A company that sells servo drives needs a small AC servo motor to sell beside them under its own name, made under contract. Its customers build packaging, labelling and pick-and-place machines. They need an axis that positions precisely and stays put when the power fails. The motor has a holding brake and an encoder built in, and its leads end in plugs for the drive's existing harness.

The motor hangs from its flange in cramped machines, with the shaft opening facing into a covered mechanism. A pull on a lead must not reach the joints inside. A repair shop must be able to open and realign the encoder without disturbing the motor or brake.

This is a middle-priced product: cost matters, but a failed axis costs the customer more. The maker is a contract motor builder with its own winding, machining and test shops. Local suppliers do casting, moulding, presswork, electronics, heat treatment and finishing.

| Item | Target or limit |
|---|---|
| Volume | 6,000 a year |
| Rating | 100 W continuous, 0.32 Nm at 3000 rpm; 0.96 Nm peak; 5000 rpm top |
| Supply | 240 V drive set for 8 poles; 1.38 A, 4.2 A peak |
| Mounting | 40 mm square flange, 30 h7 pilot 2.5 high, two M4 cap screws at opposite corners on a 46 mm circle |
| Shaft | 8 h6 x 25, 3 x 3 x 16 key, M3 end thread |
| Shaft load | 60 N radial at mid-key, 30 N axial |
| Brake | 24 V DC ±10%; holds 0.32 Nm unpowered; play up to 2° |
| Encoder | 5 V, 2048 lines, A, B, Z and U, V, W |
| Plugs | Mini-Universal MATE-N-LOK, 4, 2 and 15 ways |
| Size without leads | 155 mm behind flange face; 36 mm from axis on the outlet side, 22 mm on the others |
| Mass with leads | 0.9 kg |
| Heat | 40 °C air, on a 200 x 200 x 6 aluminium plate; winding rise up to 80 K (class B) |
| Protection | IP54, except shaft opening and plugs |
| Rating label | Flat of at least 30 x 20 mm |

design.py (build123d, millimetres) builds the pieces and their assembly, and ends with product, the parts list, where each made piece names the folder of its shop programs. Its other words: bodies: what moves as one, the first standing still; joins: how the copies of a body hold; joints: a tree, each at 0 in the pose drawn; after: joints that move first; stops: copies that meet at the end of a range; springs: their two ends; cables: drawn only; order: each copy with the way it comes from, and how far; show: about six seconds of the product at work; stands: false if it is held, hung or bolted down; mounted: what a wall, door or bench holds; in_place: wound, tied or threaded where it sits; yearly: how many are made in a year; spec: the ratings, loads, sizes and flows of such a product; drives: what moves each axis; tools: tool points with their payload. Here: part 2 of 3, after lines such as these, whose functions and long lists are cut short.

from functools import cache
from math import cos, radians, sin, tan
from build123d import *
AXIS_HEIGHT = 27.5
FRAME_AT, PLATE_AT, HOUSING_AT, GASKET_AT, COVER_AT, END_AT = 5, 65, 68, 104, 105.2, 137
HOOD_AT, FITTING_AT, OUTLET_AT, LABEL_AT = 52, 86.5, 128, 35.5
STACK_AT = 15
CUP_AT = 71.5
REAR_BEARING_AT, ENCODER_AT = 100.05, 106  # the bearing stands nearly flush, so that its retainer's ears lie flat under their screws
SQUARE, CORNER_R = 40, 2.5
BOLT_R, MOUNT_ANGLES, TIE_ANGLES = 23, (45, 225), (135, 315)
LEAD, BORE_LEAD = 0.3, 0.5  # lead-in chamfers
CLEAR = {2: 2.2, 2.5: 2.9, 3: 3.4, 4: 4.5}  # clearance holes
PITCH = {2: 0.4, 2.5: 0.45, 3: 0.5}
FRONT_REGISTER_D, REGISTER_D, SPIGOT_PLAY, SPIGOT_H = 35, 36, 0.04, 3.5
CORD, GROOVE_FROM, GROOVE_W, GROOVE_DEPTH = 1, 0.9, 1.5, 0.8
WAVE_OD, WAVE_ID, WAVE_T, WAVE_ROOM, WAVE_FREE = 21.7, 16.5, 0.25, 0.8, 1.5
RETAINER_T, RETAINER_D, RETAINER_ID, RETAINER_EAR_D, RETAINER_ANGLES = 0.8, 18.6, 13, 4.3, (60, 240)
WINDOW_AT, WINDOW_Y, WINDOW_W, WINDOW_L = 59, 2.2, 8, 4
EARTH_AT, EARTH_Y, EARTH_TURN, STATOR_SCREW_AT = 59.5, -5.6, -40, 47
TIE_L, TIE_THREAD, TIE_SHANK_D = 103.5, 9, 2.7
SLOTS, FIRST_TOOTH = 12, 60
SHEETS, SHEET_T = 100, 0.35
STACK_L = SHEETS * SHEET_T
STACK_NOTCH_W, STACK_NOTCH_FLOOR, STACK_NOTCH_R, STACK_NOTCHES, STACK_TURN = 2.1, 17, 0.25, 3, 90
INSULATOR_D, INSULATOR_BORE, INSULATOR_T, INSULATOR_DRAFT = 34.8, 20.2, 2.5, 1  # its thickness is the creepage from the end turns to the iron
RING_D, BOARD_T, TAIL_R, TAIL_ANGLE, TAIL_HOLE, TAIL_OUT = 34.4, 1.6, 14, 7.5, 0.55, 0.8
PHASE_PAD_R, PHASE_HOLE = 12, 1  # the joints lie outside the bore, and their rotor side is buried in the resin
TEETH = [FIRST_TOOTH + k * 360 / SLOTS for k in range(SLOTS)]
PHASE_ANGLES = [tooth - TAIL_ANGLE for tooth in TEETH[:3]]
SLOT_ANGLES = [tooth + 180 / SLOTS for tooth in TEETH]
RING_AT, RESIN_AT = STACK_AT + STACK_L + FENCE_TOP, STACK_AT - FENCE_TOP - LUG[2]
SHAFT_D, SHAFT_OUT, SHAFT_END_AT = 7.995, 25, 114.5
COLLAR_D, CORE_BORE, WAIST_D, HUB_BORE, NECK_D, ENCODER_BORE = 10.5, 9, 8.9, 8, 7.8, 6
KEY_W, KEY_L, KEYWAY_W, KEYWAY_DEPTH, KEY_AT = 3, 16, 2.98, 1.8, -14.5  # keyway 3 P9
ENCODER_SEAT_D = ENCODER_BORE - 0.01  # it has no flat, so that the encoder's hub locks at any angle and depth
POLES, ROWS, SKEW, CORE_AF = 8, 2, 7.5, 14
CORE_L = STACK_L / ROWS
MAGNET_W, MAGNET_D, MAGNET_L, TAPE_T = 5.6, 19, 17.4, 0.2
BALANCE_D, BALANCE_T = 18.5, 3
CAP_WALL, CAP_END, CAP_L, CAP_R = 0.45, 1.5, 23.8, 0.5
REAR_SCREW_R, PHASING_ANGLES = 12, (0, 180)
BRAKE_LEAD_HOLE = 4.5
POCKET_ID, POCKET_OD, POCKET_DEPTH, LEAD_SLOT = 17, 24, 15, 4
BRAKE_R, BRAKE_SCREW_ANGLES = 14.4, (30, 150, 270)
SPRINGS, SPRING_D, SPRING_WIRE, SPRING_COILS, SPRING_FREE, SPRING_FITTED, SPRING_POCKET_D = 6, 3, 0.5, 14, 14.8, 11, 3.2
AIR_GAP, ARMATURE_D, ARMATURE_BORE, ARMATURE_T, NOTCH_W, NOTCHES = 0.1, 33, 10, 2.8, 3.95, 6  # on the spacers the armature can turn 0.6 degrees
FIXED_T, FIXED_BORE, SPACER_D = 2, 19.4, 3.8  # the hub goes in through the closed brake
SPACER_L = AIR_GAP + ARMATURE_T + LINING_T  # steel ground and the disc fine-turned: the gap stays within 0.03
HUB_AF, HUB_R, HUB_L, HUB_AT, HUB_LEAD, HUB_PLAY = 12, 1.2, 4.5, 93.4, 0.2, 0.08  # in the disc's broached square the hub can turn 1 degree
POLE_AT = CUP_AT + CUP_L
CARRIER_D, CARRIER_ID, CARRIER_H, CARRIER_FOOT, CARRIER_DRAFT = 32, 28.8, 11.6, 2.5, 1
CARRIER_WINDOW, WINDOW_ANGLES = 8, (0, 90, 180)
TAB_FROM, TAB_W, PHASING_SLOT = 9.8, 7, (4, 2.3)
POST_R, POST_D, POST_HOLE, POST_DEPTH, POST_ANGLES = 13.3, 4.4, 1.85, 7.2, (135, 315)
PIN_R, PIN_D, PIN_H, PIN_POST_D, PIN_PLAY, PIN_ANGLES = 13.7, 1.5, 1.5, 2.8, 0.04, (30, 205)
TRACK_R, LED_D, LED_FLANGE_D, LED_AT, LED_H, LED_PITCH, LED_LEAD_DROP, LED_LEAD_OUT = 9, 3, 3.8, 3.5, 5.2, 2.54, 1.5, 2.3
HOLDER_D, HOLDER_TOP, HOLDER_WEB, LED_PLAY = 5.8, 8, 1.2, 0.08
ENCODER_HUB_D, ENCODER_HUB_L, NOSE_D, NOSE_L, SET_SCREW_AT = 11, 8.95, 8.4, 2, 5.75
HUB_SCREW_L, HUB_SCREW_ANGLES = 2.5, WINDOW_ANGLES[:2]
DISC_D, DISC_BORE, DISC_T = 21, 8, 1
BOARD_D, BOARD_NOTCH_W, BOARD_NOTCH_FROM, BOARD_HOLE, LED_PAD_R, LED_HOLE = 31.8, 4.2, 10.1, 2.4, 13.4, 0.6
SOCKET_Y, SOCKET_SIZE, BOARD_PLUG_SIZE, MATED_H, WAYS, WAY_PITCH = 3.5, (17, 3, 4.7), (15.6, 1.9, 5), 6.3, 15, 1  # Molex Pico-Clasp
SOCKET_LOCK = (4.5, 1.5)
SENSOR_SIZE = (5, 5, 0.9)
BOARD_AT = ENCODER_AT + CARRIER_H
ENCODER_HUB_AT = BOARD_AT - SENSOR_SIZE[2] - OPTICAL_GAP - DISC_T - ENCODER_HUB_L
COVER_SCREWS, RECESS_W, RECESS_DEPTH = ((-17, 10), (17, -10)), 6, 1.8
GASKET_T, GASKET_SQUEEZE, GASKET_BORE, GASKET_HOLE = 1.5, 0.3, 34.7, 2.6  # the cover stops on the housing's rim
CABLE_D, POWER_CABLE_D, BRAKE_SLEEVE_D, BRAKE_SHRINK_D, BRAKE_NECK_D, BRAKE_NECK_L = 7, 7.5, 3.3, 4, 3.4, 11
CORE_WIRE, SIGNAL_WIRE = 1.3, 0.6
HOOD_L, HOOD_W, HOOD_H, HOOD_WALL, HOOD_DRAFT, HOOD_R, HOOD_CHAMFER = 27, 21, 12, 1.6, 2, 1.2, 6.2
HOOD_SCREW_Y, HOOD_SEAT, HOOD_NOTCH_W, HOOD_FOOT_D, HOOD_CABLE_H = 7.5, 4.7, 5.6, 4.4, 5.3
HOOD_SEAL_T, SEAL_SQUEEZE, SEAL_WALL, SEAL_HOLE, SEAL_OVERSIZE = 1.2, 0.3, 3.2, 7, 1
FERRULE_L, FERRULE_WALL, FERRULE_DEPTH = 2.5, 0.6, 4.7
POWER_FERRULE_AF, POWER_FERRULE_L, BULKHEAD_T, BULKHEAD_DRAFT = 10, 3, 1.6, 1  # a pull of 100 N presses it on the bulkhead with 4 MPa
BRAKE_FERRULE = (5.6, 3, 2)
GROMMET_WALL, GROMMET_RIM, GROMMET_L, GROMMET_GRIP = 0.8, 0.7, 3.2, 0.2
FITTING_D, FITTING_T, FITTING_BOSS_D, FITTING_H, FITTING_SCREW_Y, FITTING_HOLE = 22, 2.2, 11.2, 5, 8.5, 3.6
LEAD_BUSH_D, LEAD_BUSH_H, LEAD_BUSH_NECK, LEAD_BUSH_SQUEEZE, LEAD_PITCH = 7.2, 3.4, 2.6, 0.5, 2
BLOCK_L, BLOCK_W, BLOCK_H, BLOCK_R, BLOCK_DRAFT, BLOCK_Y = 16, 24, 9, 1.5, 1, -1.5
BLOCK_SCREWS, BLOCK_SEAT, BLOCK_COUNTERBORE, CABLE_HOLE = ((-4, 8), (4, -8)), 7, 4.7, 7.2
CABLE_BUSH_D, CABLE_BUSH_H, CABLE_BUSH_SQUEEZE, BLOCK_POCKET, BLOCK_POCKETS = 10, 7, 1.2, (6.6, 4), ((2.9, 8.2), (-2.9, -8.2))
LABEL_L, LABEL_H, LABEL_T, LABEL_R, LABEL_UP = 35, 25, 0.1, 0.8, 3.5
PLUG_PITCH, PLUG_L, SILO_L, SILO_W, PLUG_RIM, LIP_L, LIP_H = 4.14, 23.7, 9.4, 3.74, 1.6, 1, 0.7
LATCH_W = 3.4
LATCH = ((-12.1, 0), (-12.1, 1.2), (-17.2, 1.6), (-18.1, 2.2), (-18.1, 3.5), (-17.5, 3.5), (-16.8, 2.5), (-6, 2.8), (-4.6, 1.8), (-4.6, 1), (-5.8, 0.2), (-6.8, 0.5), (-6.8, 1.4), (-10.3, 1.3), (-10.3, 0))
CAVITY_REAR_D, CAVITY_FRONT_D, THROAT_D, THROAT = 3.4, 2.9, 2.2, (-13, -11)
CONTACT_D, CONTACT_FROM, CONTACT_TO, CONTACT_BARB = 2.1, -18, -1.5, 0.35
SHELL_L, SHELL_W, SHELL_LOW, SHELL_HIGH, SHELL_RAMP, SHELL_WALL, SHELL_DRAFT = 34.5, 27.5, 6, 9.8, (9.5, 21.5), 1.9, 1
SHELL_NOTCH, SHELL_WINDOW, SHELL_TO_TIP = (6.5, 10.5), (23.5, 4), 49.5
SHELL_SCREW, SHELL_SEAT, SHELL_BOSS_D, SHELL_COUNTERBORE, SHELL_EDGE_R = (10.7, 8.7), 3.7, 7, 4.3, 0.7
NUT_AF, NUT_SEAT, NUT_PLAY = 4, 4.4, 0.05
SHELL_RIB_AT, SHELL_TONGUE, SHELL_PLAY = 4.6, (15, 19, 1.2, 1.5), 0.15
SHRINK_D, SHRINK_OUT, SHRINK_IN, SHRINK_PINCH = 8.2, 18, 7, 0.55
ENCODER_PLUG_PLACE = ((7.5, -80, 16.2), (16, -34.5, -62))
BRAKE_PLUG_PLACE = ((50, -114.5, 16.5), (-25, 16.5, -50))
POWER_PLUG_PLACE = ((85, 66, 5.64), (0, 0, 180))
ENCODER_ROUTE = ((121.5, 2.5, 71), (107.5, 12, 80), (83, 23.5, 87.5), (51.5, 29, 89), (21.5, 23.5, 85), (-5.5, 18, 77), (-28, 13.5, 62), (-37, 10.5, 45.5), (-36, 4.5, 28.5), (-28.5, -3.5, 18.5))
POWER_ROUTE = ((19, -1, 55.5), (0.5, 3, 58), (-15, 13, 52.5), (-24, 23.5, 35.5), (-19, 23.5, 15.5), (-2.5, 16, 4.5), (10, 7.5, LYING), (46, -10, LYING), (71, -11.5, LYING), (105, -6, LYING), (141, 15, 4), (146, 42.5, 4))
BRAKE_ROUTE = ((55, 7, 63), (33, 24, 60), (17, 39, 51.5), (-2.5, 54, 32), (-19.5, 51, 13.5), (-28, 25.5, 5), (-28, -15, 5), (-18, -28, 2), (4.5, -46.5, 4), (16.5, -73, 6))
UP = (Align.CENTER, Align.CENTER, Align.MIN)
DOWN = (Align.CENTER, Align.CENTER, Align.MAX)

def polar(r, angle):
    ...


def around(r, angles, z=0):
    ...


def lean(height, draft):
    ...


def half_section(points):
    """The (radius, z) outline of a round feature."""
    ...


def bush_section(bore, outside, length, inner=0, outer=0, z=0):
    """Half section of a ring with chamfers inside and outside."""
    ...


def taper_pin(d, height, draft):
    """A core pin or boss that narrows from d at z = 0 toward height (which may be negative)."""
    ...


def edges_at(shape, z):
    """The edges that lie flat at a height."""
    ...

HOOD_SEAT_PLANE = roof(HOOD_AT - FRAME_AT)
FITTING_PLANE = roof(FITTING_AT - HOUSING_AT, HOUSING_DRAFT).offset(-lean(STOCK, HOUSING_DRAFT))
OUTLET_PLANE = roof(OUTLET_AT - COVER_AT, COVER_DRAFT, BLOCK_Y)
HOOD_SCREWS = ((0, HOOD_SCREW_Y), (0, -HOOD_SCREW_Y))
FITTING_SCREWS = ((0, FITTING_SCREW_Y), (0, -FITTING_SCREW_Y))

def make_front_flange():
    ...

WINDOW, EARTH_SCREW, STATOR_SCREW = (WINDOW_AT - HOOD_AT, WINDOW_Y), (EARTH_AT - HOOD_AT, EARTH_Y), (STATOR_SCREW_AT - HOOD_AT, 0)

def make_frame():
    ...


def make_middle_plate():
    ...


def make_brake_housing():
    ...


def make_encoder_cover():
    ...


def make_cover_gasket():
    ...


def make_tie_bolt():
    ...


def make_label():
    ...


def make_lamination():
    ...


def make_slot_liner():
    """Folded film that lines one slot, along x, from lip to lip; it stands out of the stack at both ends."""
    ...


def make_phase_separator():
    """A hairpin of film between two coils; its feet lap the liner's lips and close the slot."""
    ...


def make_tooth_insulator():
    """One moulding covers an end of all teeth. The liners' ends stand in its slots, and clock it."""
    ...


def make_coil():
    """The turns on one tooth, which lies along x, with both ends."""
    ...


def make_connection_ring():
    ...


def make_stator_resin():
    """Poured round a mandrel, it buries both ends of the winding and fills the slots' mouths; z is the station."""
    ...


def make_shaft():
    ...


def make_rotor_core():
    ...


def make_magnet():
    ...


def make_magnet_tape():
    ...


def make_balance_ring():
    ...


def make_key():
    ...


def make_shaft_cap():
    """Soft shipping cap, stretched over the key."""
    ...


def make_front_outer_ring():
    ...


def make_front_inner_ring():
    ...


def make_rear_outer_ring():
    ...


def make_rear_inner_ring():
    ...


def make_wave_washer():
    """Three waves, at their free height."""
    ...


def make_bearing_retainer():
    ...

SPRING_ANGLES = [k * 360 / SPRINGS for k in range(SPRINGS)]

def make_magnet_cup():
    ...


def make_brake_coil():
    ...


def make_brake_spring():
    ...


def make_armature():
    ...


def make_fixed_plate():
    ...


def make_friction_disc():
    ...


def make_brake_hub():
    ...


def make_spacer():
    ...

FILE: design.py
# ======================================================================== encoder
def encoder_carrier_moulding(stock=0.0):
    """stock: on the foot, which is turned true to the board's pins."""
    outer, inner, rise = CARRIER_D / 2, CARRIER_ID / 2, CARRIER_H - CARRIER_FOOT
    draft, parting = lean(rise, CARRIER_DRAFT), Plane.XY.offset(CARRIER_FOOT)
    with BuildPart() as carrier:
        revolve(half_section([(inner, 0), (outer + stock - LEAD, 0), (outer + stock, LEAD), (outer + stock, CARRIER_FOOT), (inner, CARRIER_FOOT)]), Axis.Z)
        revolve(half_section([(outer, CARRIER_FOOT), (outer - draft, CARRIER_H), (inner + draft, CARRIER_H), (inner, CARRIER_FOOT)]), Axis.Z)
        # tabs with slots, in which the encoder is turned for phasing
        with BuildSketch():
            Circle(inner + 0.5)
            Rectangle(CARRIER_D, TAB_W, mode=Mode.INTERSECT)
            Rectangle(2 * TAB_FROM, CARRIER_D, mode=Mode.SUBTRACT)
            with Locations(*around(REAR_SCREW_R, PHASING_ANGLES)):
                SlotOverall(*PHASING_SLOT, rotation=90, mode=Mode.SUBTRACT)
        extrude(amount=CARRIER_FOOT)
        # posts for the board
        with Locations(*around(POST_R, POST_ANGLES, CARRIER_FOOT)):
            add(taper_pin(POST_D + draft, rise, 0.6))
        with Locations(*around(POST_R, POST_ANGLES, CARRIER_H)):
            Cylinder(POST_HOLE / 2, POST_DEPTH, align=DOWN, mode=Mode.SUBTRACT)
        with Locations(*around(PIN_R, PIN_ANGLES, CARRIER_FOOT)):
            add(taper_pin(PIN_POST_D + draft, rise, 0.6))
        with Locations(*around(PIN_R, PIN_ANGLES, CARRIER_H)):
            Cylinder((PIN_D - PIN_PLAY) / 2, PIN_H, align=UP)
        chamfer(edges_at(carrier, CARRIER_H + PIN_H), LEAD)
        # holder of the LED, on a web
        with Locations((0, -TRACK_R, CARRIER_FOOT)):
            add(taper_pin(HOLDER_D, HOLDER_TOP - CARRIER_FOOT, CARRIER_DRAFT))
        with BuildSketch(parting):
            with Locations((0, -inner - 0.5)):
                Rectangle(HOLDER_WEB, inner - TRACK_R - LED_D / 2, align=(Align.CENTER, Align.MIN))
        extrude(amount=HOLDER_TOP - CARRIER_FOOT - 1, taper=CARRIER_DRAFT)
        with Locations((0, -TRACK_R)):
            Hole(LED_D / 2 + LED_PLAY)
            Cylinder(LED_FLANGE_D / 2 + LED_PLAY, LED_AT + 1, align=UP, mode=Mode.SUBTRACT)
        # windows
        with BuildSketch(parting):
            for angle in WINDOW_ANGLES:
                with Locations(polar(outer - 1, angle)):
                    Rectangle(4, CARRIER_WINDOW, rotation=angle)
        extrude(amount=rise, taper=-CARRIER_DRAFT, mode=Mode.SUBTRACT)
    return carrier.part


def make_encoder_carrier():
    return encoder_carrier_moulding()


HUB_TOP = ENCODER_HUB_L + DISC_T
ENCODER_HUB_OUTSIDE = [(DISC_BORE / 2 - 0.03 - LEAD, HUB_TOP), (DISC_BORE / 2 - 0.03, HUB_TOP - LEAD), (DISC_BORE / 2 - 0.03, ENCODER_HUB_L), (ENCODER_HUB_D / 2, ENCODER_HUB_L),
                       (ENCODER_HUB_D / 2, NOSE_L), (NOSE_D / 2, NOSE_L), (NOSE_D / 2, 0)]


def make_encoder_hub():
    with BuildPart() as hub:
        revolve(half_section([*ENCODER_HUB_OUTSIDE, (ENCODER_BORE / 2 + LEAD, 0), (ENCODER_BORE / 2, LEAD), (ENCODER_BORE / 2, HUB_TOP)]), Axis.Z)
        for angle in HUB_SCREW_ANGLES:
            with BuildSketch(Plane(origin=(0, 0, SET_SCREW_AT), z_dir=(*polar(1, angle), 0))):
                Circle(2 / 2)
            extrude(amount=ENCODER_HUB_D, mode=Mode.SUBTRACT)
    return hub.part


def make_code_disc():
    with BuildPart() as disc:
        revolve(bush_section(DISC_BORE, DISC_D, DISC_T), Axis.Z)
    return disc.part


def make_led():
    with BuildPart() as led:
        Cylinder(LED_FLANGE_D / 2, 1, align=UP)
        Cylinder(LED_D / 2, LED_H, align=UP)
        fillet(led.edges().sort_by(Axis.Z)[-1], LED_D / 2 - 0.1)
        with Locations((LED_PITCH / 2, 0), (-LED_PITCH / 2, 0)):
            Box(0.5, 0.5, LED_LEAD_DROP, align=DOWN)
            with Locations((0, 0.25, -LED_LEAD_DROP)):
                Box(0.5, LED_LEAD_OUT + 0.25, 0.5, align=(Align.CENTER, Align.MAX, Align.CENTER))
    return led.part


LED_PADS = ((-LED_PITCH / 2, -LED_PAD_R), (LED_PITCH / 2, -LED_PAD_R))


def encoder_board_outline():
    with BuildSketch() as outline:
        Circle(BOARD_D / 2)
        with Locations(*around(BOARD_D / 2, PHASING_ANGLES)):  # a straight key reaches the phasing screws at both ends of their slots
            SlotOverall(BOARD_D - 2 * BOARD_NOTCH_FROM, BOARD_NOTCH_W, mode=Mode.SUBTRACT)
    return outline.sketch


def make_encoder_board():
    with BuildPart() as board:
        extrude(encoder_board_outline(), BOARD_T)
        with Locations(*around(POST_R, POST_ANGLES)):
            Hole(BOARD_HOLE / 2)
        with Locations(*around(PIN_R, PIN_ANGLES)):
            Hole(PIN_D / 2)
        with Locations(*LED_PADS):
            Hole(LED_HOLE / 2)
    return board.part


def make_photo_sensor():
    with BuildPart() as sensor:
        Box(*SENSOR_SIZE, align=DOWN)
    return sensor.part


def board_plug_body(play):
    with BuildPart() as body:
        with Locations((0, 0, MATED_H)):
            Box(BOARD_PLUG_SIZE[0] + play, BOARD_PLUG_SIZE[1] + play, BOARD_PLUG_SIZE[2], align=DOWN)
            with Locations((-BOARD_PLUG_SIZE[0] / 3, BOARD_PLUG_SIZE[1] / 2)):  # key
                Box(1 + play, 0.5 + play, BOARD_PLUG_SIZE[2], align=DOWN)
    return body.part


def make_board_socket():
    with BuildPart() as socket:
        Box(*SOCKET_SIZE, align=UP)
        with Locations((0, SOCKET_SIZE[1] / 2)):  # the case of the lock, whose latch is not drawn
            Box(*SOCKET_LOCK, SOCKET_SIZE[2], align=(Align.CENTER, Align.MIN, Align.MIN))
        add(board_plug_body(-0.04), mode=Mode.SUBTRACT)  # it grips the plug
    return socket.part


def make_board_plug():
    with BuildPart() as plug:
        add(board_plug_body(0))
        with Locations((0, 0, MATED_H)):
            Box(SOCKET_SIZE[0], SOCKET_SIZE[1], 1, align=DOWN)
            with GridLocations(WAY_PITCH, 0, WAYS, 1):
                Box(0.7, 0.7, 0.5, align=DOWN, mode=Mode.SUBTRACT)
    return plug.part


# ======================================================================== outlets
def screw_notches(width):
    """Round-ended notches from both sides of the hood to its screws."""
    with BuildSketch() as notches:
        with Locations((0, HOOD_W / 2), (0, -HOOD_W / 2)):
            SlotCenterToCenter(HOOD_W - 2 * HOOD_SCREW_Y, width, rotation=90)
    return notches.sketch


def hood_shape(inset, screw_room):
    """The hood's outside, or with an inset the room in it."""
    with BuildPart() as shape:
        with BuildSketch(Plane.XY.offset(HOOD_SEAL_T)):
            RectangleRounded(HOOD_L - 2 * inset, HOOD_W - 2 * inset, max(HOOD_R - inset, 0.8))
        extrude(amount=HOOD_H - HOOD_SEAL_T - inset, taper=HOOD_DRAFT)
        slope = Plane(origin=(HOOD_L / 2 - HOOD_CHAMFER - lean(HOOD_H, HOOD_DRAFT), 0, HOOD_H), z_dir=(1, 0, 1)).offset(-inset)
        split(bisect_by=slope, keep=Keep.BOTTOM)
        if screw_room:
            extrude(screw_notches(screw_room), HOOD_H, taper=-1, mode=Mode.SUBTRACT)
    return shape.part


def cable_gate():
    """The notch in the hood's front wall and bulkhead, open downward."""
    width = POWER_CABLE_D + 0.2
    with BuildPart() as gate:
        with BuildSketch(Plane.YZ.offset(-HOOD_L / 2 - 1)):
            with Locations((0, HOOD_CABLE_H)):
                Circle(width / 2)
            Polygon((-width / 2 - 0.15, 0), (width / 2 + 0.15, 0), (width / 2, HOOD_CABLE_H), (-width / 2, HOOD_CABLE_H), align=None)
        extrude(amount=HOOD_WALL + SEAL_WALL + BULKHEAD_T + 1.5)
    return gate.part


HOOD_NECK, SEAL_HOLE_H = HOOD_NOTCH_W + 2.4, HOOD_CABLE_H + SEAL_SQUEEZE / 2
POWER_FERRULE_AT = HOOD_WALL + SEAL_WALL + BULKHEAD_T - SEAL_SQUEEZE / 2 - HOOD_L / 2


def make_power_hood():
    with BuildPart() as hood:
        add(hood_shape(0, 0))
        fillet(hood.faces().sort_by(Axis.Z)[-1].edges().filter_by(lambda e: e.center().X < HOOD_L / 2 - HOOD_CHAMFER - 2), 0.5)
        add(hood_shape(HOOD_WALL, HOOD_NECK), mode=Mode.SUBTRACT)
        # a bulkhead backs the seal and takes the cable's pull; the ferrule is shut in between it and the screw columns
        with BuildSketch(Plane.XY.offset(HOOD_H - HOOD_WALL)):
            with Locations((POWER_FERRULE_AT, 0)):
                Rectangle(BULKHEAD_T, HOOD_W - HOOD_WALL, align=(Align.MAX, Align.CENTER))
        extrude(amount=HOOD_SEAL_T + HOOD_WALL - HOOD_H, taper=BULKHEAD_DRAFT)
        extrude(Pos(0, 0, HOOD_SEAT) * screw_notches(HOOD_NOTCH_W), HOOD_H, taper=-1.5, mode=Mode.SUBTRACT)
        with Locations(*HOOD_SCREWS):  # the feet limit the seal's squeeze
            Cylinder(HOOD_FOOT_D / 2, HOOD_SEAL_T, align=UP)
            Hole(CLEAR[2.5] / 2)
        add(cable_gate(), mode=Mode.SUBTRACT)
    return hood.part


def make_hood_seal():
    """A flat seal with a wall that closes round the cable."""
    front = -HOOD_L / 2
    with BuildSketch() as opening:
        RectangleRounded(HOOD_L - 2 * HOOD_WALL, HOOD_W - 2 * HOOD_WALL, 0.8)
        add(screw_notches(HOOD_NECK), mode=Mode.SUBTRACT)
    with BuildPart() as seal:
        with BuildSketch():
            RectangleRounded(HOOD_L, HOOD_W, HOOD_R)
            add(opening.sketch, mode=Mode.SUBTRACT)
            with Locations(*HOOD_SCREWS):
                Circle(HOOD_FOOT_D / 2 + 0.05, mode=Mode.SUBTRACT)
        extrude(amount=HOOD_SEAL_T + SEAL_SQUEEZE)
        with BuildSketch():
            with Locations((front + HOOD_WALL + SEAL_WALL / 2, 0)):
                RectangleRounded(SEAL_WALL + SEAL_SQUEEZE, HOOD_W - 2 * HOOD_WALL + SEAL_OVERSIZE, 0.9)
        extrude(amount=HOOD_H - HOOD_WALL + SEAL_SQUEEZE, taper=HOOD_DRAFT)
        with Locations((front + 0.3, 0)):
            Box(HOOD_WALL + 1, POWER_CABLE_D + 0.4, HOOD_CABLE_H - POWER_CABLE_D / 4, align=(Align.MIN, Align.CENTER, Align.MIN))
        with BuildSketch(Plane.YZ.offset(front)):
            with Locations((0, SEAL_HOLE_H)):
                Circle(SEAL_HOLE / 2)
        extrude(amount=HOOD_WALL + SEAL_WALL + 1, mode=Mode.SUBTRACT)
    return seal.part


def make_window_grommet():
    """It lines the frame's window, where the phase leads go in."""
    with BuildPart() as grommet:
        for grow, height in (2 * GROMMET_RIM, GROMMET_WALL), (GROMMET_GRIP, -GROMMET_L):
            with BuildSketch():
                SlotOverall(WINDOW_W + grow, WINDOW_L + grow, rotation=90)
                SlotOverall(WINDOW_W - 2 * GROMMET_WALL, WINDOW_L - 2 * GROMMET_WALL, rotation=90, mode=Mode.SUBTRACT)
            extrude(amount=height)
    return grommet.part


def make_power_ferrule():
    """Crimped on the jacket to a hexagon, which cannot turn between the hood's roof and the frame."""
    with BuildPart() as ferrule:
        with BuildSketch():
            RegularPolygon(POWER_FERRULE_AF / 2, 6, major_radius=False, rotation=30)
            Circle(POWER_CABLE_D / 2, mode=Mode.SUBTRACT)
        extrude(amount=POWER_FERRULE_L)
    return ferrule.part


def make_encoder_ferrule():
    """Crimped on the jacket, it takes a pull off the cores."""
    with BuildPart() as ferrule:
        revolve(bush_section(CABLE_D, CABLE_D + 2 * FERRULE_WALL, FERRULE_L), Axis.Z)
    return ferrule.part


def make_brake_ferrule():
    """Crimped on both brake wires, it bears on the fitting's roof and takes a pull off the coil."""
    with BuildPart() as ferrule:
        with BuildSketch():
            SlotOverall(*BRAKE_FERRULE[:2], rotation=90)
        extrude(amount=-BRAKE_FERRULE[2])
        with GridLocations(0, LEAD_PITCH, 1, 2):
            Hole(CORE_WIRE / 2)
    return ferrule.part


EARTH_LUG_T, EARTH_LUG_D, EARTH_BARREL, LOCK_WASHER = 0.5, 5, (6, 10, 2), (2.7, 5.5, 0.4)  # DIN 46234 and DIN 6798


def make_earth_lug():
    near, far, d = EARTH_BARREL
    with BuildPart() as lug:
        Cylinder(EARTH_LUG_D / 2, EARTH_LUG_T, align=UP)
        Box(far, d, EARTH_LUG_T, align=(Align.MAX, Align.CENTER, Align.MIN))
        with BuildSketch(Plane.YZ.offset(-near)):
            with Locations((0, d / 2)):
                Circle(d / 2 - 0.05)
        extrude(amount=near - far)
        Hole(2.8 / 2)
    return lug.part


def make_lock_washer():
    with BuildPart() as washer:  # pressed flat, without its teeth
        revolve(bush_section(*LOCK_WASHER), Axis.Z)
    return washer.part


def make_lead_fitting():
    with BuildPart() as fitting:
        outer, boss, pocket = FITTING_D / 2, FITTING_BOSS_D / 2, LEAD_BUSH_D / 2
        revolve(half_section([(pocket + 0.1, 0), (outer, 0), (outer - 0.05, FITTING_T), (boss, FITTING_T), (boss - 0.15, FITTING_H), (FITTING_HOLE / 2, FITTING_H), (FITTING_HOLE / 2, LEAD_BUSH_H), (pocket, LEAD_BUSH_H)]), Axis.Z)
        fillet(edges_at(fitting, FITTING_H) + edges_at(fitting, FITTING_T), 0.5)
        with Locations(*FITTING_SCREWS):
            Hole(CLEAR[2.5] / 2)
    return fitting.part


def make_lead_bush():
    with BuildPart() as bush:
        Cylinder(LEAD_BUSH_D / 2, LEAD_BUSH_H + LEAD_BUSH_SQUEEZE, align=UP)
        Cylinder((BRAKE_LEAD_HOLE + GROMMET_GRIP) / 2, LEAD_BUSH_NECK, align=DOWN)  # it is pressed into the housing's hole, and lines it
        with BuildSketch(Plane.XY.offset(LEAD_BUSH_H + LEAD_BUSH_SQUEEZE)):  # nest of the ferrule
            SlotOverall(*BRAKE_FERRULE[:2], rotation=90)
        extrude(amount=-BRAKE_FERRULE[2], mode=Mode.SUBTRACT)
        with GridLocations(0, LEAD_PITCH, 1, 2):
            Hole(CORE_WIRE / 2)
    return bush.part


def block_pockets():
    with BuildPart() as pockets:  # the block is cored out from below, beside each screw
        with BuildSketch():
            with Locations(*BLOCK_POCKETS):
                RectangleRounded(*BLOCK_POCKET, 1)
        extrude(amount=CABLE_BUSH_H, taper=BLOCK_DRAFT)
        fillet(edges_at(pockets, CABLE_BUSH_H), 0.6)
    return pockets.part


def make_outlet_block():
    with BuildPart() as block:
        with BuildSketch():
            RectangleRounded(BLOCK_L, BLOCK_W, BLOCK_R)
        extrude(amount=BLOCK_H, taper=BLOCK_DRAFT)
        fillet(block.faces().sort_by(Axis.Z)[-1].edges(), 0.4)
        add(taper_pin(CABLE_BUSH_D + 0.3, CABLE_BUSH_H, 1), mode=Mode.SUBTRACT)
        Hole(CABLE_HOLE / 2)
        with Locations(*[(x, y, BLOCK_H) for x, y in BLOCK_SCREWS]):
            add(taper_pin(BLOCK_COUNTERBORE + 0.1, BLOCK_SEAT - BLOCK_H, BLOCK_DRAFT), mode=Mode.SUBTRACT)
            add(taper_pin(CLEAR[2.5] + 0.2, -BLOCK_H, 0.6), mode=Mode.SUBTRACT)
        add(block_pockets(), mode=Mode.SUBTRACT)
    return block.part


def make_cable_bush():
    with BuildPart() as bush:
        revolve(bush_section(CABLE_D, CABLE_BUSH_D, CABLE_BUSH_H + CABLE_BUSH_SQUEEZE), Axis.Z)
    return bush.part


# ======================================================================== plugs
def ways(columns, rows):
    """(y, z) of a plug's contacts."""
    return [((c - (columns - 1) / 2) * PLUG_PITCH, (r - (rows - 1) / 2) * PLUG_PITCH) for r in range(rows) for c in range(columns)]


def plug_housing(columns, rows):
    """It mates toward +x, with its tips at x = 0 and its latch on top."""
    wide, high = columns * PLUG_PITCH + PLUG_RIM, rows * PLUG_PITCH + PLUG_RIM
    with BuildPart() as plug:
        with BuildSketch(Plane.YZ.offset(-PLUG_L)):
            RectangleRounded(wide, high, 0.4)
        extrude(amount=PLUG_L - SILO_L)
        with BuildSketch(Plane.YZ.offset(-SILO_L)):
            with Locations(*ways(columns, rows)):
                RectangleRounded(SILO_W, SILO_W, 0.5)
        extrude(amount=SILO_L)
        with BuildSketch(Plane.YZ.offset(-PLUG_L)):  # lip for the shell
            with Locations((0, 0 if columns > 2 else -LIP_H)):
                Rectangle(wide - 1, high + (2 * LIP_H if columns > 2 else 0))
        extrude(amount=LIP_L)
        with BuildSketch(Plane.XZ):
            Polygon(*[(x, z + high / 2) for x, z in LATCH], align=None)
        extrude(amount=LATCH_W / 2, both=True)
        for d, start, end in (CAVITY_REAR_D, -PLUG_L, THROAT[0]), (THROAT_D, *THROAT), (CAVITY_FRONT_D, THROAT[1], 0):
            with BuildSketch(Plane.YZ.offset(start)):
                with Locations(*ways(columns, rows)):
                    Circle(d / 2)
            extrude(amount=end - start, mode=Mode.SUBTRACT)
    return plug.part


ENCODER_WAYS, POWER_WAYS, BRAKE_WAYS = (5, 3), (2, 2), (1, 2)


def make_encoder_plug():
    return plug_housing(*ENCODER_WAYS)


def make_power_plug():
    return plug_housing(*POWER_WAYS)


def make_brake_plug():
    return plug_housing(*BRAKE_WAYS)


def make_contact():
    """Crimp socket; its lances catch in front of the cavity's throat."""
    r, (stop, catch) = CONTACT_D / 2, THROAT
    with BuildPart() as contact:
        with BuildSketch():
            Polygon((CONTACT_FROM, 0), (CONTACT_FROM, r), (stop - 0.6, r), (stop - 0.6, r + CONTACT_BARB), (stop, r + CONTACT_BARB), (stop, r), (catch + 0.1, r), (catch + 0.1, r + CONTACT_BARB), (catch + 3, r),
                    (CONTACT_TO, r), (CONTACT_TO, r - 0.3), (stop - 2, r - 0.3), (stop - 2, 0), align=None)
        revolve(axis=Axis.X)
    return contact.part


def shell_prism(inset):
    """A shell half's outside, or with an inset the room in it."""
    high = SHELL_HIGH if not inset else (ENCODER_WAYS[1] * PLUG_PITCH + PLUG_RIM) / 2 + SHELL_PLAY
    front = SHELL_L + inset
    with BuildPart() as prism:
        with BuildSketch():
            with Locations((inset, 0)):
                Rectangle(SHELL_L, SHELL_W - 2 * inset, align=(Align.MIN, Align.CENTER))
        extrude(amount=SHELL_HIGH, taper=SHELL_DRAFT)
        with BuildSketch(Plane.XZ):
            Polygon((0, 0), (front, 0), (front, high), (SHELL_RAMP[1], high), (SHELL_RAMP[0], SHELL_LOW - inset), (0, SHELL_LOW - inset), align=None)
        extrude(amount=SHELL_W, both=True, mode=Mode.INTERSECT)
    return prism.part


def shell_openings():
    """The cable clamp's bore, the groove for the plug's lip, and the side windows."""
    with BuildPart() as clamp:
        with BuildSketch(Plane.YZ):
            Circle((SHRINK_D - SHRINK_PINCH) / 2)
        extrude(amount=SHELL_RIB_AT + 1)
    with BuildPart() as groove:
        with Locations((SHELL_TO_TIP - PLUG_L + LIP_L / 2, 0)):
            Box(LIP_L + 2 * SHELL_PLAY, ENCODER_WAYS[0] * PLUG_PITCH + PLUG_RIM - 1 + 2 * SHELL_PLAY, ENCODER_WAYS[1] * PLUG_PITCH + PLUG_RIM + 2 * (LIP_H + SHELL_PLAY))
    with BuildPart() as windows:
        with BuildSketch(Plane.XZ):
            Polygon((SHELL_WINDOW[0], 0), (SHELL_L, 0), (SHELL_L, SHELL_WINDOW[1]), (SHELL_WINDOW[0] + 1, SHELL_WINDOW[1]), align=None)
        extrude(amount=SHELL_W / 2 + 1, both=True)
    return clamp.part, groove.part, windows.part


def make_plug_shell():
    """One of two equal halves: x runs from the cable to the plug, and they part at z = 0."""
    screw_x, screw_y = SHELL_SCREW
    room = SHELL_W / 2 - SHELL_WALL
    with BuildPart() as shell:
        add(shell_prism(0))
        fillet([e for e in shell.edges() if e.center().Z > SHELL_LOW - 0.1 and abs(e.center().Y) > room], 0.5)
        add(shell_prism(SHELL_WALL), mode=Mode.SUBTRACT)
        with Locations((screw_x, screw_y, SHELL_LOW - 0.5), (screw_x, -screw_y, SHELL_LOW - 0.5)):
            add(taper_pin(SHELL_BOSS_D, 0.5 - SHELL_LOW, SHELL_DRAFT))
        # second jaw of the cable clamp, and a tongue that lines up the halves
        with BuildSketch(Plane.XY.offset(SHELL_LOW - 1)):
            with Locations((SHELL_RIB_AT, 0)):
                Rectangle(1.3, 2 * room + 1)
        extrude(amount=1 - SHELL_LOW, taper=SHELL_DRAFT)
        start, end, thick, drop = SHELL_TONGUE
        with BuildSketch(Plane.YZ.offset(start)):
            Polygon((room - thick, -drop), (room - 0.3, -drop), (room - 0.08, 0), (room + 0.3, 0), (room + 0.3, SHELL_LOW + 1), (room - thick - 0.15, SHELL_LOW + 1), align=None)
        extrude(amount=end - start)
        for opening in shell_openings():
            add(opening, mode=Mode.SUBTRACT)
        # notch for the latch
        with BuildSketch():
            with Locations((SHELL_L, 0)):
                RectangleRounded(2 * SHELL_NOTCH[0], SHELL_NOTCH[1], 0.8)
        extrude(amount=SHELL_HIGH, mode=Mode.SUBTRACT)
        fillet([e for e in edges_at(shell, SHELL_HIGH) if e.bounding_box().min.X > SHELL_L - SHELL_NOTCH[0] - 0.1], SHELL_EDGE_R)
        with Locations((screw_x, screw_y), (screw_x, -screw_y)):
            Hole(CLEAR[2] / 2)
        with BuildSketch(Plane.XY.offset(SHELL_SEAT)):
            with Locations((screw_x, -screw_y)):
                Circle(SHELL_COUNTERBORE / 2)
        with BuildSketch(Plane.XY.offset(NUT_SEAT)):
            with Locations((screw_x, screw_y)):
                RegularPolygon((NUT_AF + NUT_PLAY) / 2, 6, major_radius=False)
        extrude(amount=SHELL_LOW, taper=-SHELL_DRAFT, mode=Mode.SUBTRACT)
    return shell.part


def make_shrink_sleeve():
    with BuildPart() as sleeve:
        revolve(bush_section(CABLE_D, SHRINK_D, SHRINK_OUT + SHRINK_IN), Axis.Z)
    return sleeve.part


# ======================================================================== standard parts
CAP_HEADS = {2: (3.8, 2, 1.5), 2.5: (4.5, 2.5, 2), 3: (5.5, 3, 2.5)}  # ISO 4762: head, height, key
PAN_HEADS = {2: (4, 1.6), 2.2: (4.2, 1.8), 2.5: (5, 2.1)}  # ISO 7045
SOCKET_DEPTH, SET_SCREW_L = 0.55, 3


def shank_points(d, length, point=0.12):
    return [(0, -length), (d * (0.5 - point), -length), (d / 2, point * d - length), (d / 2, 0)]


def cap_screw(d, length):
    head, high, key = CAP_HEADS[d]
    with BuildPart() as screw:
        revolve(half_section([*shank_points(d, length), (head / 2, 0), (head / 2, 0.9 * high), (head / 2 - 0.1 * high, high), (0, high)]), Axis.Z)
        with BuildSketch(Plane.XY.offset(high)):
            RegularPolygon(key / 2, 6, major_radius=False)
        extrude(amount=-high * SOCKET_DEPTH, mode=Mode.SUBTRACT)
    return screw.part


def pan_screw(d, length, point=0.12):
    head, high = PAN_HEADS[d]
    with BuildPart() as screw:
        revolve(half_section([*shank_points(d, length, point), (head / 2, 0), (head / 2, high), (0, high)]), Axis.Z)
        fillet(screw.edges().sort_by(Axis.Z)[-1], 0.5 * high)
        with BuildSketch(Plane.XY.offset(high)):
            Rectangle(0.55 * head, 0.12 * head)
            Rectangle(0.12 * head, 0.55 * head)
        extrude(amount=-0.6 * high, mode=Mode.SUBTRACT)
    return screw.part


def grub_screw(length):
    with BuildPart() as screw:
        revolve(half_section([*shank_points(2, length), (0, 0)]), Axis.Z)
        with BuildSketch():
            RegularPolygon(0.9 / 2, 6, major_radius=False)
        extrude(amount=-0.4 * length, mode=Mode.SUBTRACT)
    return screw.part


def make_set_screw():
    return grub_screw(SET_SCREW_L)


def make_hub_screw():
    return grub_screw(HUB_SCREW_L)


def make_shell_nut():
    with BuildPart() as nut:
        with BuildSketch():
            RegularPolygon(NUT_AF / 2, 6, major_radius=False)
        extrude(amount=1.6)
        revolve(bush_section(2, 4.7, 1.6, 0, 0.3), Axis.Z, mode=Mode.INTERSECT)
    return nut.part


WASHER_T = 0.3


def make_phasing_washer():
    with BuildPart() as washer:
        revolve(bush_section(2.2, 5, WASHER_T), Axis.Z)
    return washer.part


def o_ring(bore):
    with BuildPart() as ring:
        Torus(bore / 2 + CORD / 2, CORD / 2)
    return ring.part


def make_front_o_ring():
    return o_ring(FRONT_REGISTER_D - 2 * CORD)


def make_plate_o_ring():
    return o_ring(REGISTER_D - 2 * CORD)


def make_hood_screw():
    return cap_screw(2.5, 8)


def make_fitting_screw():
    return cap_screw(2.5, 6)


def make_block_screw():
    return cap_screw(2.5, 12)


def make_cover_screw():
    return cap_screw(2.5, 35)


def make_brake_screw():
    return cap_screw(2, 30)


def make_retainer_screw():
    return cap_screw(2, 5)


def make_phasing_screw():
    return cap_screw(2, 6)


def make_earth_screw():
    return pan_screw(2.5, 4)


def make_shell_screw():
    return pan_screw(2, 10)


def make_board_screw():
    return pan_screw(2.2, 8, 0.4)


# ======================================================================== places
MOTOR = Plane(origin=(0, 0, AXIS_HEIGHT), x_dir=(0, 1, 0), z_dir=(1, 0, 0)).location


def at(station, turn=0.0, x=0.0, y=0.0):
    return MOTOR * Pos(x, y, station) * Rot(0, 0, turn)


def ring_of(station, r, angles):
    return [at(station, 0, *polar(r, a)) for a in angles]


FLIP = Rot(180, 0, 0)
HOOD = at(FRAME_AT) * HOOD_SEAT_PLANE.location
FITTING = at(HOUSING_AT) * FITTING_PLANE.location
OUTLET = at(COVER_AT) * OUTLET_PLANE.location
EARTH = HOOD * Pos(*EARTH_SCREW) * Rot(0, 0, EARTH_TURN)  # on a spot that is masked from the paint
ENCODER_TIP, BRAKE_PLUG, POWER_PLUG = Location(*ENCODER_PLUG_PLACE), Location(*BRAKE_PLUG_PLACE), Location(*POWER_PLUG_PLACE)
ENCODER_PLUG, SHELL = ENCODER_TIP * FLIP, ENCODER_TIP * Pos(-SHELL_TO_TIP, 0, 0)
CONTACTS = [plug * Pos(0, y, z) for plug, size in ((ENCODER_PLUG, ENCODER_WAYS), (POWER_PLUG, POWER_WAYS), (BRAKE_PLUG, BRAKE_WAYS)) for y, z in ways(*size)]
GROOVE_MIDDLE = GROOVE_FROM + GROOVE_W / 2
ARMATURE_AT = POLE_AT + AIR_GAP
LINING_AT, FIXED_AT = ARMATURE_AT + ARMATURE_T, POLE_AT + SPACER_L
SOCKET = at(BOARD_AT + BOARD_T, y=SOCKET_Y)
LED = at(ENCODER_AT + LED_AT, y=-TRACK_R)

if __name__ == "__main__":
    lamination, liner, separator, coil, insulator = make_lamination(), make_slot_liner(), make_phase_separator(), make_coil(), make_tooth_insulator()

    magnet, core, hub_screw = make_magnet(), make_rotor_core(), make_hub_screw()
    balance_ring, spring, spacer, contact, shell, tie_bolt, o_ring_34 = make_balance_ring(), make_brake_spring(), make_spacer(), make_contact(), make_plug_shell(), make_tie_bolt(), make_plate_o_ring()
    assembly = Compound(children=[
        at(FRAME_AT) * make_frame(),  # Frame-1
        at(0) * make_front_flange(),  # Front flange-1
        at(PLATE_AT) * make_middle_plate(),  # Middle plate-1
        at(HOUSING_AT) * make_brake_housing(),  # Brake housing-1
        at(GASKET_AT - GASKET_SQUEEZE / 2) * make_cover_gasket(),  # Cover gasket-1
        at(COVER_AT) * make_encoder_cover(),  # Encoder cover-1
        *[place * tie_bolt for place in ring_of(GASKET_AT, BOLT_R, TIE_ANGLES)],  # Tie bolt
        *[at(END_AT - RECESS_DEPTH, 0, x, y) * make_cover_screw() for x, y in COVER_SCREWS],  # Cover screw
        at(FRAME_AT + GROOVE_MIDDLE) * make_front_o_ring(),  # Front O-ring-1
        *[at(station) * o_ring_34 for station in (PLATE_AT - GROOVE_MIDDLE, HOUSING_AT + GROOVE_MIDDLE)],  # Plate O-ring
        Location((LABEL_AT, -SQUARE / 2, AXIS_HEIGHT + LABEL_UP), (90, 0, 0)) * make_label(),  # Label-1
        *[at(STACK_AT + k * SHEET_T, STACK_TURN) * lamination for k in range(SHEETS)],  # Lamination
        HOOD * Pos(*STATOR_SCREW) * make_set_screw(),  # Set screw-1
        *[at(STACK_AT - INSULATOR_T, a) * liner for a in SLOT_ANGLES],  # Slot liner
        *[place * insulator for place in (at(STACK_AT) * FLIP, at(STACK_AT + STACK_L))],  # Tooth insulator
        *[at(STACK_AT, a) * coil for a in TEETH],  # Coil
        *[at(STACK_AT - INSULATOR_T, a) * separator for a in SLOT_ANGLES],  # Phase separator
        at(RING_AT) * make_connection_ring(),  # Connection ring-1
        at(0) * make_stator_resin(),  # Stator resin-1
        at(0) * make_shaft(),  # Shaft-1
        *[at(STACK_AT + row * CORE_L, row * SKEW) * core for row in range(ROWS)],  # Rotor core
        *[at(STACK_AT + (row + 0.5) * CORE_L - MAGNET_L / 2, row * SKEW + k * 360 / POLES) * magnet for row in range(ROWS) for k in range(POLES)],  # Magnet
        at(STACK_AT) * make_magnet_tape(),  # Magnet tape-1
        *[at(station) * balance_ring for station in (STACK_AT - BALANCE_T, STACK_AT + STACK_L)],  # Balance ring
        at(KEY_AT, x=SHAFT_D / 2 - KEYWAY_DEPTH) * make_key(),  # Key-1
        at(-SHAFT_OUT - CAP_END) * make_shaft_cap(),  # Shaft cap-1
        at(-(WAVE_ROOM + WAVE_FREE) / 2) * make_wave_washer(),  # Wave washer-1
        at(0) * make_front_outer_ring(),  # Front outer ring-1
        at(0) * make_front_inner_ring(),  # Front inner ring-1
        at(REAR_BEARING_AT) * make_rear_outer_ring(),  # Rear outer ring-1
        at(REAR_BEARING_AT) * make_rear_inner_ring(),  # Rear inner ring-1
        at(ENCODER_AT, RETAINER_ANGLES[0]) * make_bearing_retainer(),  # Bearing retainer-1
        *[place * make_retainer_screw() for place in ring_of(ENCODER_AT + RETAINER_T, REAR_SCREW_R, RETAINER_ANGLES)],  # Retainer screw
        at(CUP_AT) * make_magnet_cup(),  # Magnet cup-1
        at(POLE_AT - POCKET_DEPTH) * make_brake_coil(),  # Brake coil-1
        *[place * spring for place in ring_of(ARMATURE_AT - SPRING_FITTED, BRAKE_R, SPRING_ANGLES)],  # Brake spring
        *[place * spacer for place in ring_of(POLE_AT, BRAKE_R, BRAKE_SCREW_ANGLES)],  # Spacer
        at(ARMATURE_AT) * make_armature(),  # Armature-1
        at(HUB_AT) * make_brake_hub(),  # Brake hub-1
        at(LINING_AT) * make_friction_disc(),  # Friction disc-1
        at(FIXED_AT) * make_fixed_plate(),  # Fixed plate-1
        *[place * make_brake_screw() for place in ring_of(FIXED_AT + FIXED_T, BRAKE_R, BRAKE_SCREW_ANGLES)],  # Brake screw
        at(ENCODER_AT) * make_encoder_carrier(),  # Encoder carrier-1
        LED * make_led(),  # Infrared LED-1
        *[place * make_phasing_washer() for place in ring_of(ENCODER_AT + CARRIER_FOOT, REAR_SCREW_R, PHASING_ANGLES)],  # Phasing washer
        *[place * make_phasing_screw() for place in ring_of(ENCODER_AT + CARRIER_FOOT + WASHER_T, REAR_SCREW_R, PHASING_ANGLES)],  # Phasing screw
        at(ENCODER_HUB_AT) * make_encoder_hub(),  # Encoder hub-1
        *[at(ENCODER_HUB_AT + SET_SCREW_AT, a) * Pos(ENCODER_SEAT_D / 2 + HUB_SCREW_L, 0) * Rot(0, 90, 0) * hub_screw for a in HUB_SCREW_ANGLES],  # Hub screw
        at(ENCODER_HUB_AT + ENCODER_HUB_L) * make_code_disc(),  # Code disc-1
        at(BOARD_AT) * make_encoder_board(),  # Encoder board-1
        at(BOARD_AT, y=-TRACK_R) * make_photo_sensor(),  # Photo sensor-1
        SOCKET * make_board_socket(),  # Board socket-1
        SOCKET * make_board_plug(),  # Board plug-1
        *[place * make_board_screw() for place in ring_of(BOARD_AT + BOARD_T, POST_R, POST_ANGLES)],  # Board screw
        HOOD * Pos(*WINDOW) * make_window_grommet(),  # Window grommet-1
        EARTH * make_earth_lug(),  # Earth lug-1
        EARTH * Pos(0, 0, EARTH_LUG_T) * make_lock_washer(),  # Lock washer-1
        EARTH * Pos(0, 0, EARTH_LUG_T + LOCK_WASHER[2]) * make_earth_screw(),  # Earth screw-1
        HOOD * Pos(POWER_FERRULE_AT, 0, HOOD_CABLE_H) * Rot(0, 90, 0) * make_power_ferrule(),  # Power ferrule-1
        HOOD * Pos(0, 0, -SEAL_SQUEEZE / 2) * make_hood_seal(),  # Hood seal-1
        HOOD * make_power_hood(),  # Power hood-1
        *[HOOD * Pos(x, y, HOOD_SEAT) * make_hood_screw() for x, y in HOOD_SCREWS],  # Hood screw
        FITTING * Pos(0, 0, -LEAD_BUSH_SQUEEZE / 2) * make_lead_bush(),  # Lead bush-1
        FITTING * Pos(0, 0, LEAD_BUSH_H) * make_brake_ferrule(),  # Brake ferrule-1
        FITTING * make_lead_fitting(),  # Lead fitting-1
        *[FITTING * Pos(x, y, FITTING_T) * make_fitting_screw() for x, y in FITTING_SCREWS],  # Fitting screw
        OUTLET * Pos(0, 0, -FERRULE_DEPTH - FERRULE_L) * make_encoder_ferrule(),  # Encoder ferrule-1
        OUTLET * Pos(0, 0, -CABLE_BUSH_SQUEEZE / 2) * make_cable_bush(),  # Cable bush-1
        OUTLET * make_outlet_block(),  # Outlet block-1
        *[OUTLET * Pos(x, y, BLOCK_SEAT) * make_block_screw() for x, y in BLOCK_SCREWS],  # Block screw
        ENCODER_PLUG * make_encoder_plug(),  # Encoder plug-1
        POWER_PLUG * make_power_plug(),  # Power plug-1
        BRAKE_PLUG * make_brake_plug(),  # Brake plug-1
        *[place * contact for place in CONTACTS],  # Contact
        SHELL * Pos(-SHRINK_OUT, 0, 0) * Rot(0, 90, 0) * make_shrink_sleeve(),  # Shrink sleeve-1
        *[half * shell for half in (SHELL, SHELL * FLIP)],  # Plug shell
        *[half * Pos(SHELL_SCREW[0], -SHELL_SCREW[1], SHELL_SEAT) * make_shell_screw() for half in (SHELL, SHELL * FLIP)],  # Shell screw
        *[half * Pos(*SHELL_SCREW, NUT_SEAT) * make_shell_nut() for half in (SHELL, SHELL * FLIP)],  # Shell nut
    ])


# ======================================================================== product
def spot(place, point=(0, 0, 0)):
    return [round(v, 3) for v in (place * Pos(*point)).position]


def way(place, direction):
    return [round(v, 4) for v in ((place * Pos(*direction)).position - place.position).normalized()]


def via(place, point, direction):
    return ["stator", spot(place, point), way(place, direction)]


def cable(d, colour, *through):
    return {"d": d, "finish": colour, "through": list(through)}


def along(route):
    return [["stator", list(p)] for p in route]


def copies(piece, count):
    return [f"{piece}-{k + 1}" for k in range(count)]


def put(what, direction, travel):
    return {"put": [what] if isinstance(what, str) else what, "from": direction, "travel": travel}


def wound(what):
    return {"put": [what], "in_place": "wound"}


def made(piece, material, finish, **more):
    return {piece: {"folder": piece.lower().replace(" ", "_"), "material": material, "finish": finish, **more}}


def bought(piece, name, finish, **more):
    return {piece: {"bought": name, "finish": finish, **more}}


X, FRONT, REAR, ABOVE, FAR, NEAR = (1, 0, 0), [-1, 0, 0], [1, 0, 0], [0, 0, 1], [0, 1, 0], [0, -1, 0]
Z = (0, 0, 1)
JACKET_END, ENCODER_JACKET_END, POWER_STRIP = POWER_FERRULE_AT + POWER_FERRULE_L, -FERRULE_DEPTH - FERRULE_L, 3.3  # where jackets end and their cores come out
PHASE_COLOURS = ("red plastic", "white plastic", "black plastic")
SIGNAL_COLOURS = ("#2a8c3a", "#8fd19a", "#2456c8", "#94b4f0", "#e0c020", "#f0e49a", "#7a4a22", "#c09a78", "#808080", "#c8c8c8", "#e07820", "#f0c090", "#c0281e", "#181818", "#a8a8a0")
BUNDLE = [(0.9 * (k // 3 - 2), 0.9 * (k % 3 - 1)) for k in range(WAYS)]
PHASE_CORES = [(1.4, -0.3), (0, -0.3), (-1.4, -0.3)]
# (point, direction) under the hood: the earth core's loop has over 25 mm to spare, so that it comes taut after the phases
EARTH_LOOP = (((JACKET_END, -0.5, 6.6), X), ((4.4, 3, 7), X), ((8.2, -0.2, 6.9), NEAR), ((4.6, -3, 8), (-1, 0.1, 0.15)), ((-0.2, 0.8, 8.3), (-0.77, 0.64, 0)), ((-2.9, 3.1, 4.6), (0, 0, -1)))
# (share of the plug's width, y, station, direction): the encoder's wires fold once behind the board, so that the cover draws back 40 with the plug in
SERVICE_LOOP = ((0.9, 0.5, 128.2, (0, -1, 0)), (0.7, -10.5, 128.2, (0, -1, 0)), (0.7, -13.3, 131, Z), (0.7, -10.5, 133.8, (0, 1, 0)), (0.7, 1, 133.8, (0, 1, 0)))
SLEEVE_START = Location((82, 0, 56.8), (0, 15, 0))
WIRE_BEND = 4.2
BRAKE_TAP = FITTING_AT - 1

# Rails, all from the drive and its cabinet, which are not part of the motor and hold the fuses, current limit and overload trip:
#   U, V, W  240 V PWM, 1.38 A rated, 4.2 A peak: power plug 1-3 (9 A contacts), 0.35 mm2 cores, connection ring, twelve coils in star.
#   Earth    power plug 4, green-yellow core, lug on the frame; bare joint faces and screws bond the other castings to it.
#   Brake    24 V DC, 0.25 A, from a relay with a suppressor: brake plug 1-2, two wires, brake coil (94 ohms).
#   Encoder  5 V DC, 0.2 A: encoder plug 13-14, board plug, line drivers and, by two wires, the LED.
#            A, B, Z go back on 1-6 and U, V, W on 7-12 as RS-422 pairs; 15 is the shield.
#   Stop     the stop button at the drive cuts U, V, W and the brake relay; the springs then hold the shaft.
cables = [
    cable(POWER_CABLE_D, "#222222 rubber", via(HOOD, (JACKET_END, 0, HOOD_CABLE_H), FRONT), via(HOOD, (-HOOD_L / 2, 0, HOOD_CABLE_H), FRONT), *along(POWER_ROUTE), via(POWER_PLUG, (-PLUG_L - POWER_STRIP, 0, 0), X)),
    *[cable(CORE_WIRE, colour, via(HOOD, (JACKET_END, y, HOOD_CABLE_H + z), X), via(HOOD, (WINDOW[0] - WIRE_BEND, y + WINDOW_Y / 2, HOOD_CABLE_H + z), (1, 0.25, 0)),
            via(MOTOR, (1.3 * y + WINDOW_Y, SQUARE / 2 + 1, WINDOW_AT), (0, -1, 0.1)), via(MOTOR, (1.7 * y + 0.9 * WINDOW_Y, REGISTER_D / 2 - 2, WINDOW_AT + 0.5), (0.25 * y - 0.05, -1, 0)),
            via(MOTOR, (*polar(PHASE_PAD_R, angle), RING_AT + BOARD_T), (0.3 * y, -0.6, -1))) for colour, (y, z), angle in zip(PHASE_COLOURS, PHASE_CORES, PHASE_ANGLES)],
    cable(CORE_WIRE, "#7ab51d plastic", *[via(HOOD, *turn) for turn in EARTH_LOOP], via(EARTH, (-EARTH_BARREL[1], 0, EARTH_BARREL[2] / 2), X)),
    *[cable(CORE_WIRE, colour, via(POWER_PLUG, (-PLUG_L - POWER_STRIP, y * 1.1 / abs(y), z * 1.1 / abs(z)), X), via(POWER_PLUG, (CONTACT_FROM, y, z), X))
      for colour, (y, z) in zip((*PHASE_COLOURS, "#7ab51d plastic"), ways(*POWER_WAYS))],
    *[cable(CORE_WIRE, "#3a3a36 plastic", via(MOTOR, (side * LEAD_PITCH / 2, POCKET_OD / 2 - 0.2, BRAKE_TAP), (0, 1, 0.2)), via(FITTING, (0, side * LEAD_PITCH / 2, -1), Z),
            via(FITTING, (0, side * LEAD_PITCH / 2, FITTING_H - 0.5), Z), via(SLEEVE_START, (0, side * 0.7, 0), FRONT)) for side in (-1, 1)],
    cable(BRAKE_SLEEVE_D, "#1c1c1c rubber", via(SLEEVE_START, (0, 0, 0), FRONT), *along(BRAKE_ROUTE[:-1]), ["stator", list(BRAKE_ROUTE[-1]), way(BRAKE_PLUG, X)]),
    cable(BRAKE_SHRINK_D, "#1c1c1c rubber", ["stator", list(BRAKE_ROUTE[-1]), way(BRAKE_PLUG, X)], via(BRAKE_PLUG, (-PLUG_L - BRAKE_NECK_L, 0, 0), X)),
    cable(BRAKE_NECK_D, "#1c1c1c rubber", via(BRAKE_PLUG, (-PLUG_L - BRAKE_NECK_L, 0, 0), X), via(BRAKE_PLUG, (-PLUG_L - 0.3, 0, 0), X)),
    *[cable(CORE_WIRE, "#3a3a36 plastic", via(BRAKE_PLUG, (-PLUG_L - 0.3, 0, z / abs(z)), X), via(BRAKE_PLUG, (CONTACT_FROM, y, z), X)) for y, z in ways(*BRAKE_WAYS)],
    cable(CABLE_D, "#222222 rubber", via(OUTLET, (0, 0, ENCODER_JACKET_END), Z), via(OUTLET, (0, 0, BLOCK_H - 1), Z), *along(ENCODER_ROUTE), via(SHELL, (-SHRINK_OUT, 0, 0), X), via(SHELL, (SHRINK_IN, 0, 0), X)),
    *[cable(SIGNAL_WIRE, f"{colour} plastic", via(SOCKET, ((k - WAYS // 2) * WAY_PITCH, 0, MATED_H - 0.5), Z),
            *[via(MOTOR, ((k - WAYS // 2) * WAY_PITCH * share, high, station), heading) for share, high, station, heading in SERVICE_LOOP],
            via(OUTLET, (z, y, ENCODER_JACKET_END), Z)) for k, (colour, (y, z)) in enumerate(zip(SIGNAL_COLOURS, BUNDLE))],
    *[cable(SIGNAL_WIRE, f"{colour} plastic", via(SHELL * FLIP, (SHRINK_IN, y * 0.9 / PLUG_PITCH, z * 0.9 / PLUG_PITCH), X), via(ENCODER_PLUG, (-PLUG_L, y, z), X), via(ENCODER_PLUG, (CONTACT_FROM, y, z), X))
      for colour, (y, z) in zip(SIGNAL_COLOURS, ways(*ENCODER_WAYS))],
    *[cable(SIGNAL_WIRE, "green plastic", via(LED, (x, -LED_LEAD_OUT, -LED_LEAD_DROP), (0, -1, 0)), via(LED, (x, y + TRACK_R, LED_PAD_R - TRACK_R - LED_LEAD_OUT - LED_LEAD_DROP), Z), via(MOTOR, (x, y, BOARD_AT), Z)) for x, y in LED_PADS],
]

LAMINATIONS, INSULATORS, COILS, MAGNETS = copies("Lamination", SHEETS), copies("Tooth insulator", 2), copies("Coil", SLOTS), copies("Magnet", ROWS * POLES)
LINERS, SEPARATORS, HUB_SCREWS = copies("Slot liner", SLOTS), copies("Phase separator", SLOTS), copies("Hub screw", len(HUB_SCREW_ANGLES))
CONTACT_COPIES = copies("Contact", len(CONTACTS))
PLUG_CONTACTS = {"Encoder plug-1": (ENCODER_PLUG, CONTACT_COPIES[:15]), "Power plug-1": (POWER_PLUG, CONTACT_COPIES[15:19]), "Brake plug-1": (BRAKE_PLUG, CONTACT_COPIES[19:])}
BLACK, SATIN, DARK_STEEL = "#17181a paint", "#26292c paint", "blackened steel"

product = {
    "name": "100 W AC servo motor with holding brake and encoder, 40 mm flange",
    "yearly": 6000,
    "pieces": {
        **made("Frame", "aluminium 6063-T6", BLACK),
        **made("Front flange", "aluminium A380", "aluminium"),
        **made("Middle plate", "aluminium A380", BLACK),
        **made("Brake housing", "aluminium A380", BLACK),
        **made("Encoder cover", "aluminium A380", SATIN),
        **made("Cover gasket", "rubber NBR", "black rubber"),
        **made("Tie bolt", "bolt steel 23MnB4", DARK_STEEL, threads=[{"male": True, "d": 3, "pitch": PITCH[3], "from": [0, 0, TIE_THREAD - TIE_L], "to": [0, 0, -TIE_L]}]),
        **made("Label", "PET", "#e6e6e4 plastic"),
        **made("Lamination", "electrical steel M270-35A", "steel"),
        **made("Tooth insulator", "PBT-GF30 V0", "#e8dcb8 plastic"),
        **made("Slot liner", "PET", "#f2f0e6 plastic"),  # class B polyester film
        **made("Phase separator", "PET", "#f2f0e6 plastic"),
        **made("Connection ring", "FR4", "green plastic"),
        **made("Shaft", "steel C45", "steel"),
        **made("Rotor core", "sintered steel", "steel"),  # soft iron
        **made("Balance ring", "brass C360", "brass"),
        **made("Bearing retainer", "stainless spring steel 301", "steel", flexible=True),  # it bows 0.35 on its dimples, and is drawn flat
        **made("Magnet cup", "sintered steel", "steel"),  # soft iron
        **made("Brake spring", "spring steel", "steel"),
        **made("Spacer", "free-cutting steel 11SMnPb30", "steel"),
        **made("Armature", "steel DC01", DARK_STEEL),
        **made("Fixed plate", "steel DC01", DARK_STEEL),
        **made("Brake hub", "sintered steel", "steel"),
        **made("Friction disc", "bakelite", "#4a3b2c plastic"),  # resin-bonded friction lining
        **made("Encoder carrier", "PBT-GF30", "black plastic"),
        **made("Encoder hub", "aluminium 6061-T6", "aluminium"),
        **made("Encoder board", "FR4", "green plastic"),
        **made("Power hood", "PBT-GF30 V0", "#222426 plastic"),
        **made("Hood seal", "rubber NBR", "black rubber"),
        **made("Window grommet", "rubber NBR", "black rubber"),
        **made("Lead fitting", "PBT-GF30 V0", "#151515 plastic"),
        **made("Lead bush", "rubber NBR", "black rubber"),
        **made("Outlet block", "PBT-GF30 V0", "#222426 plastic"),
        **made("Cable bush", "rubber NBR", "black rubber"),
        **made("Plug shell", "PA6-GF30", "#2a2f32 plastic"),
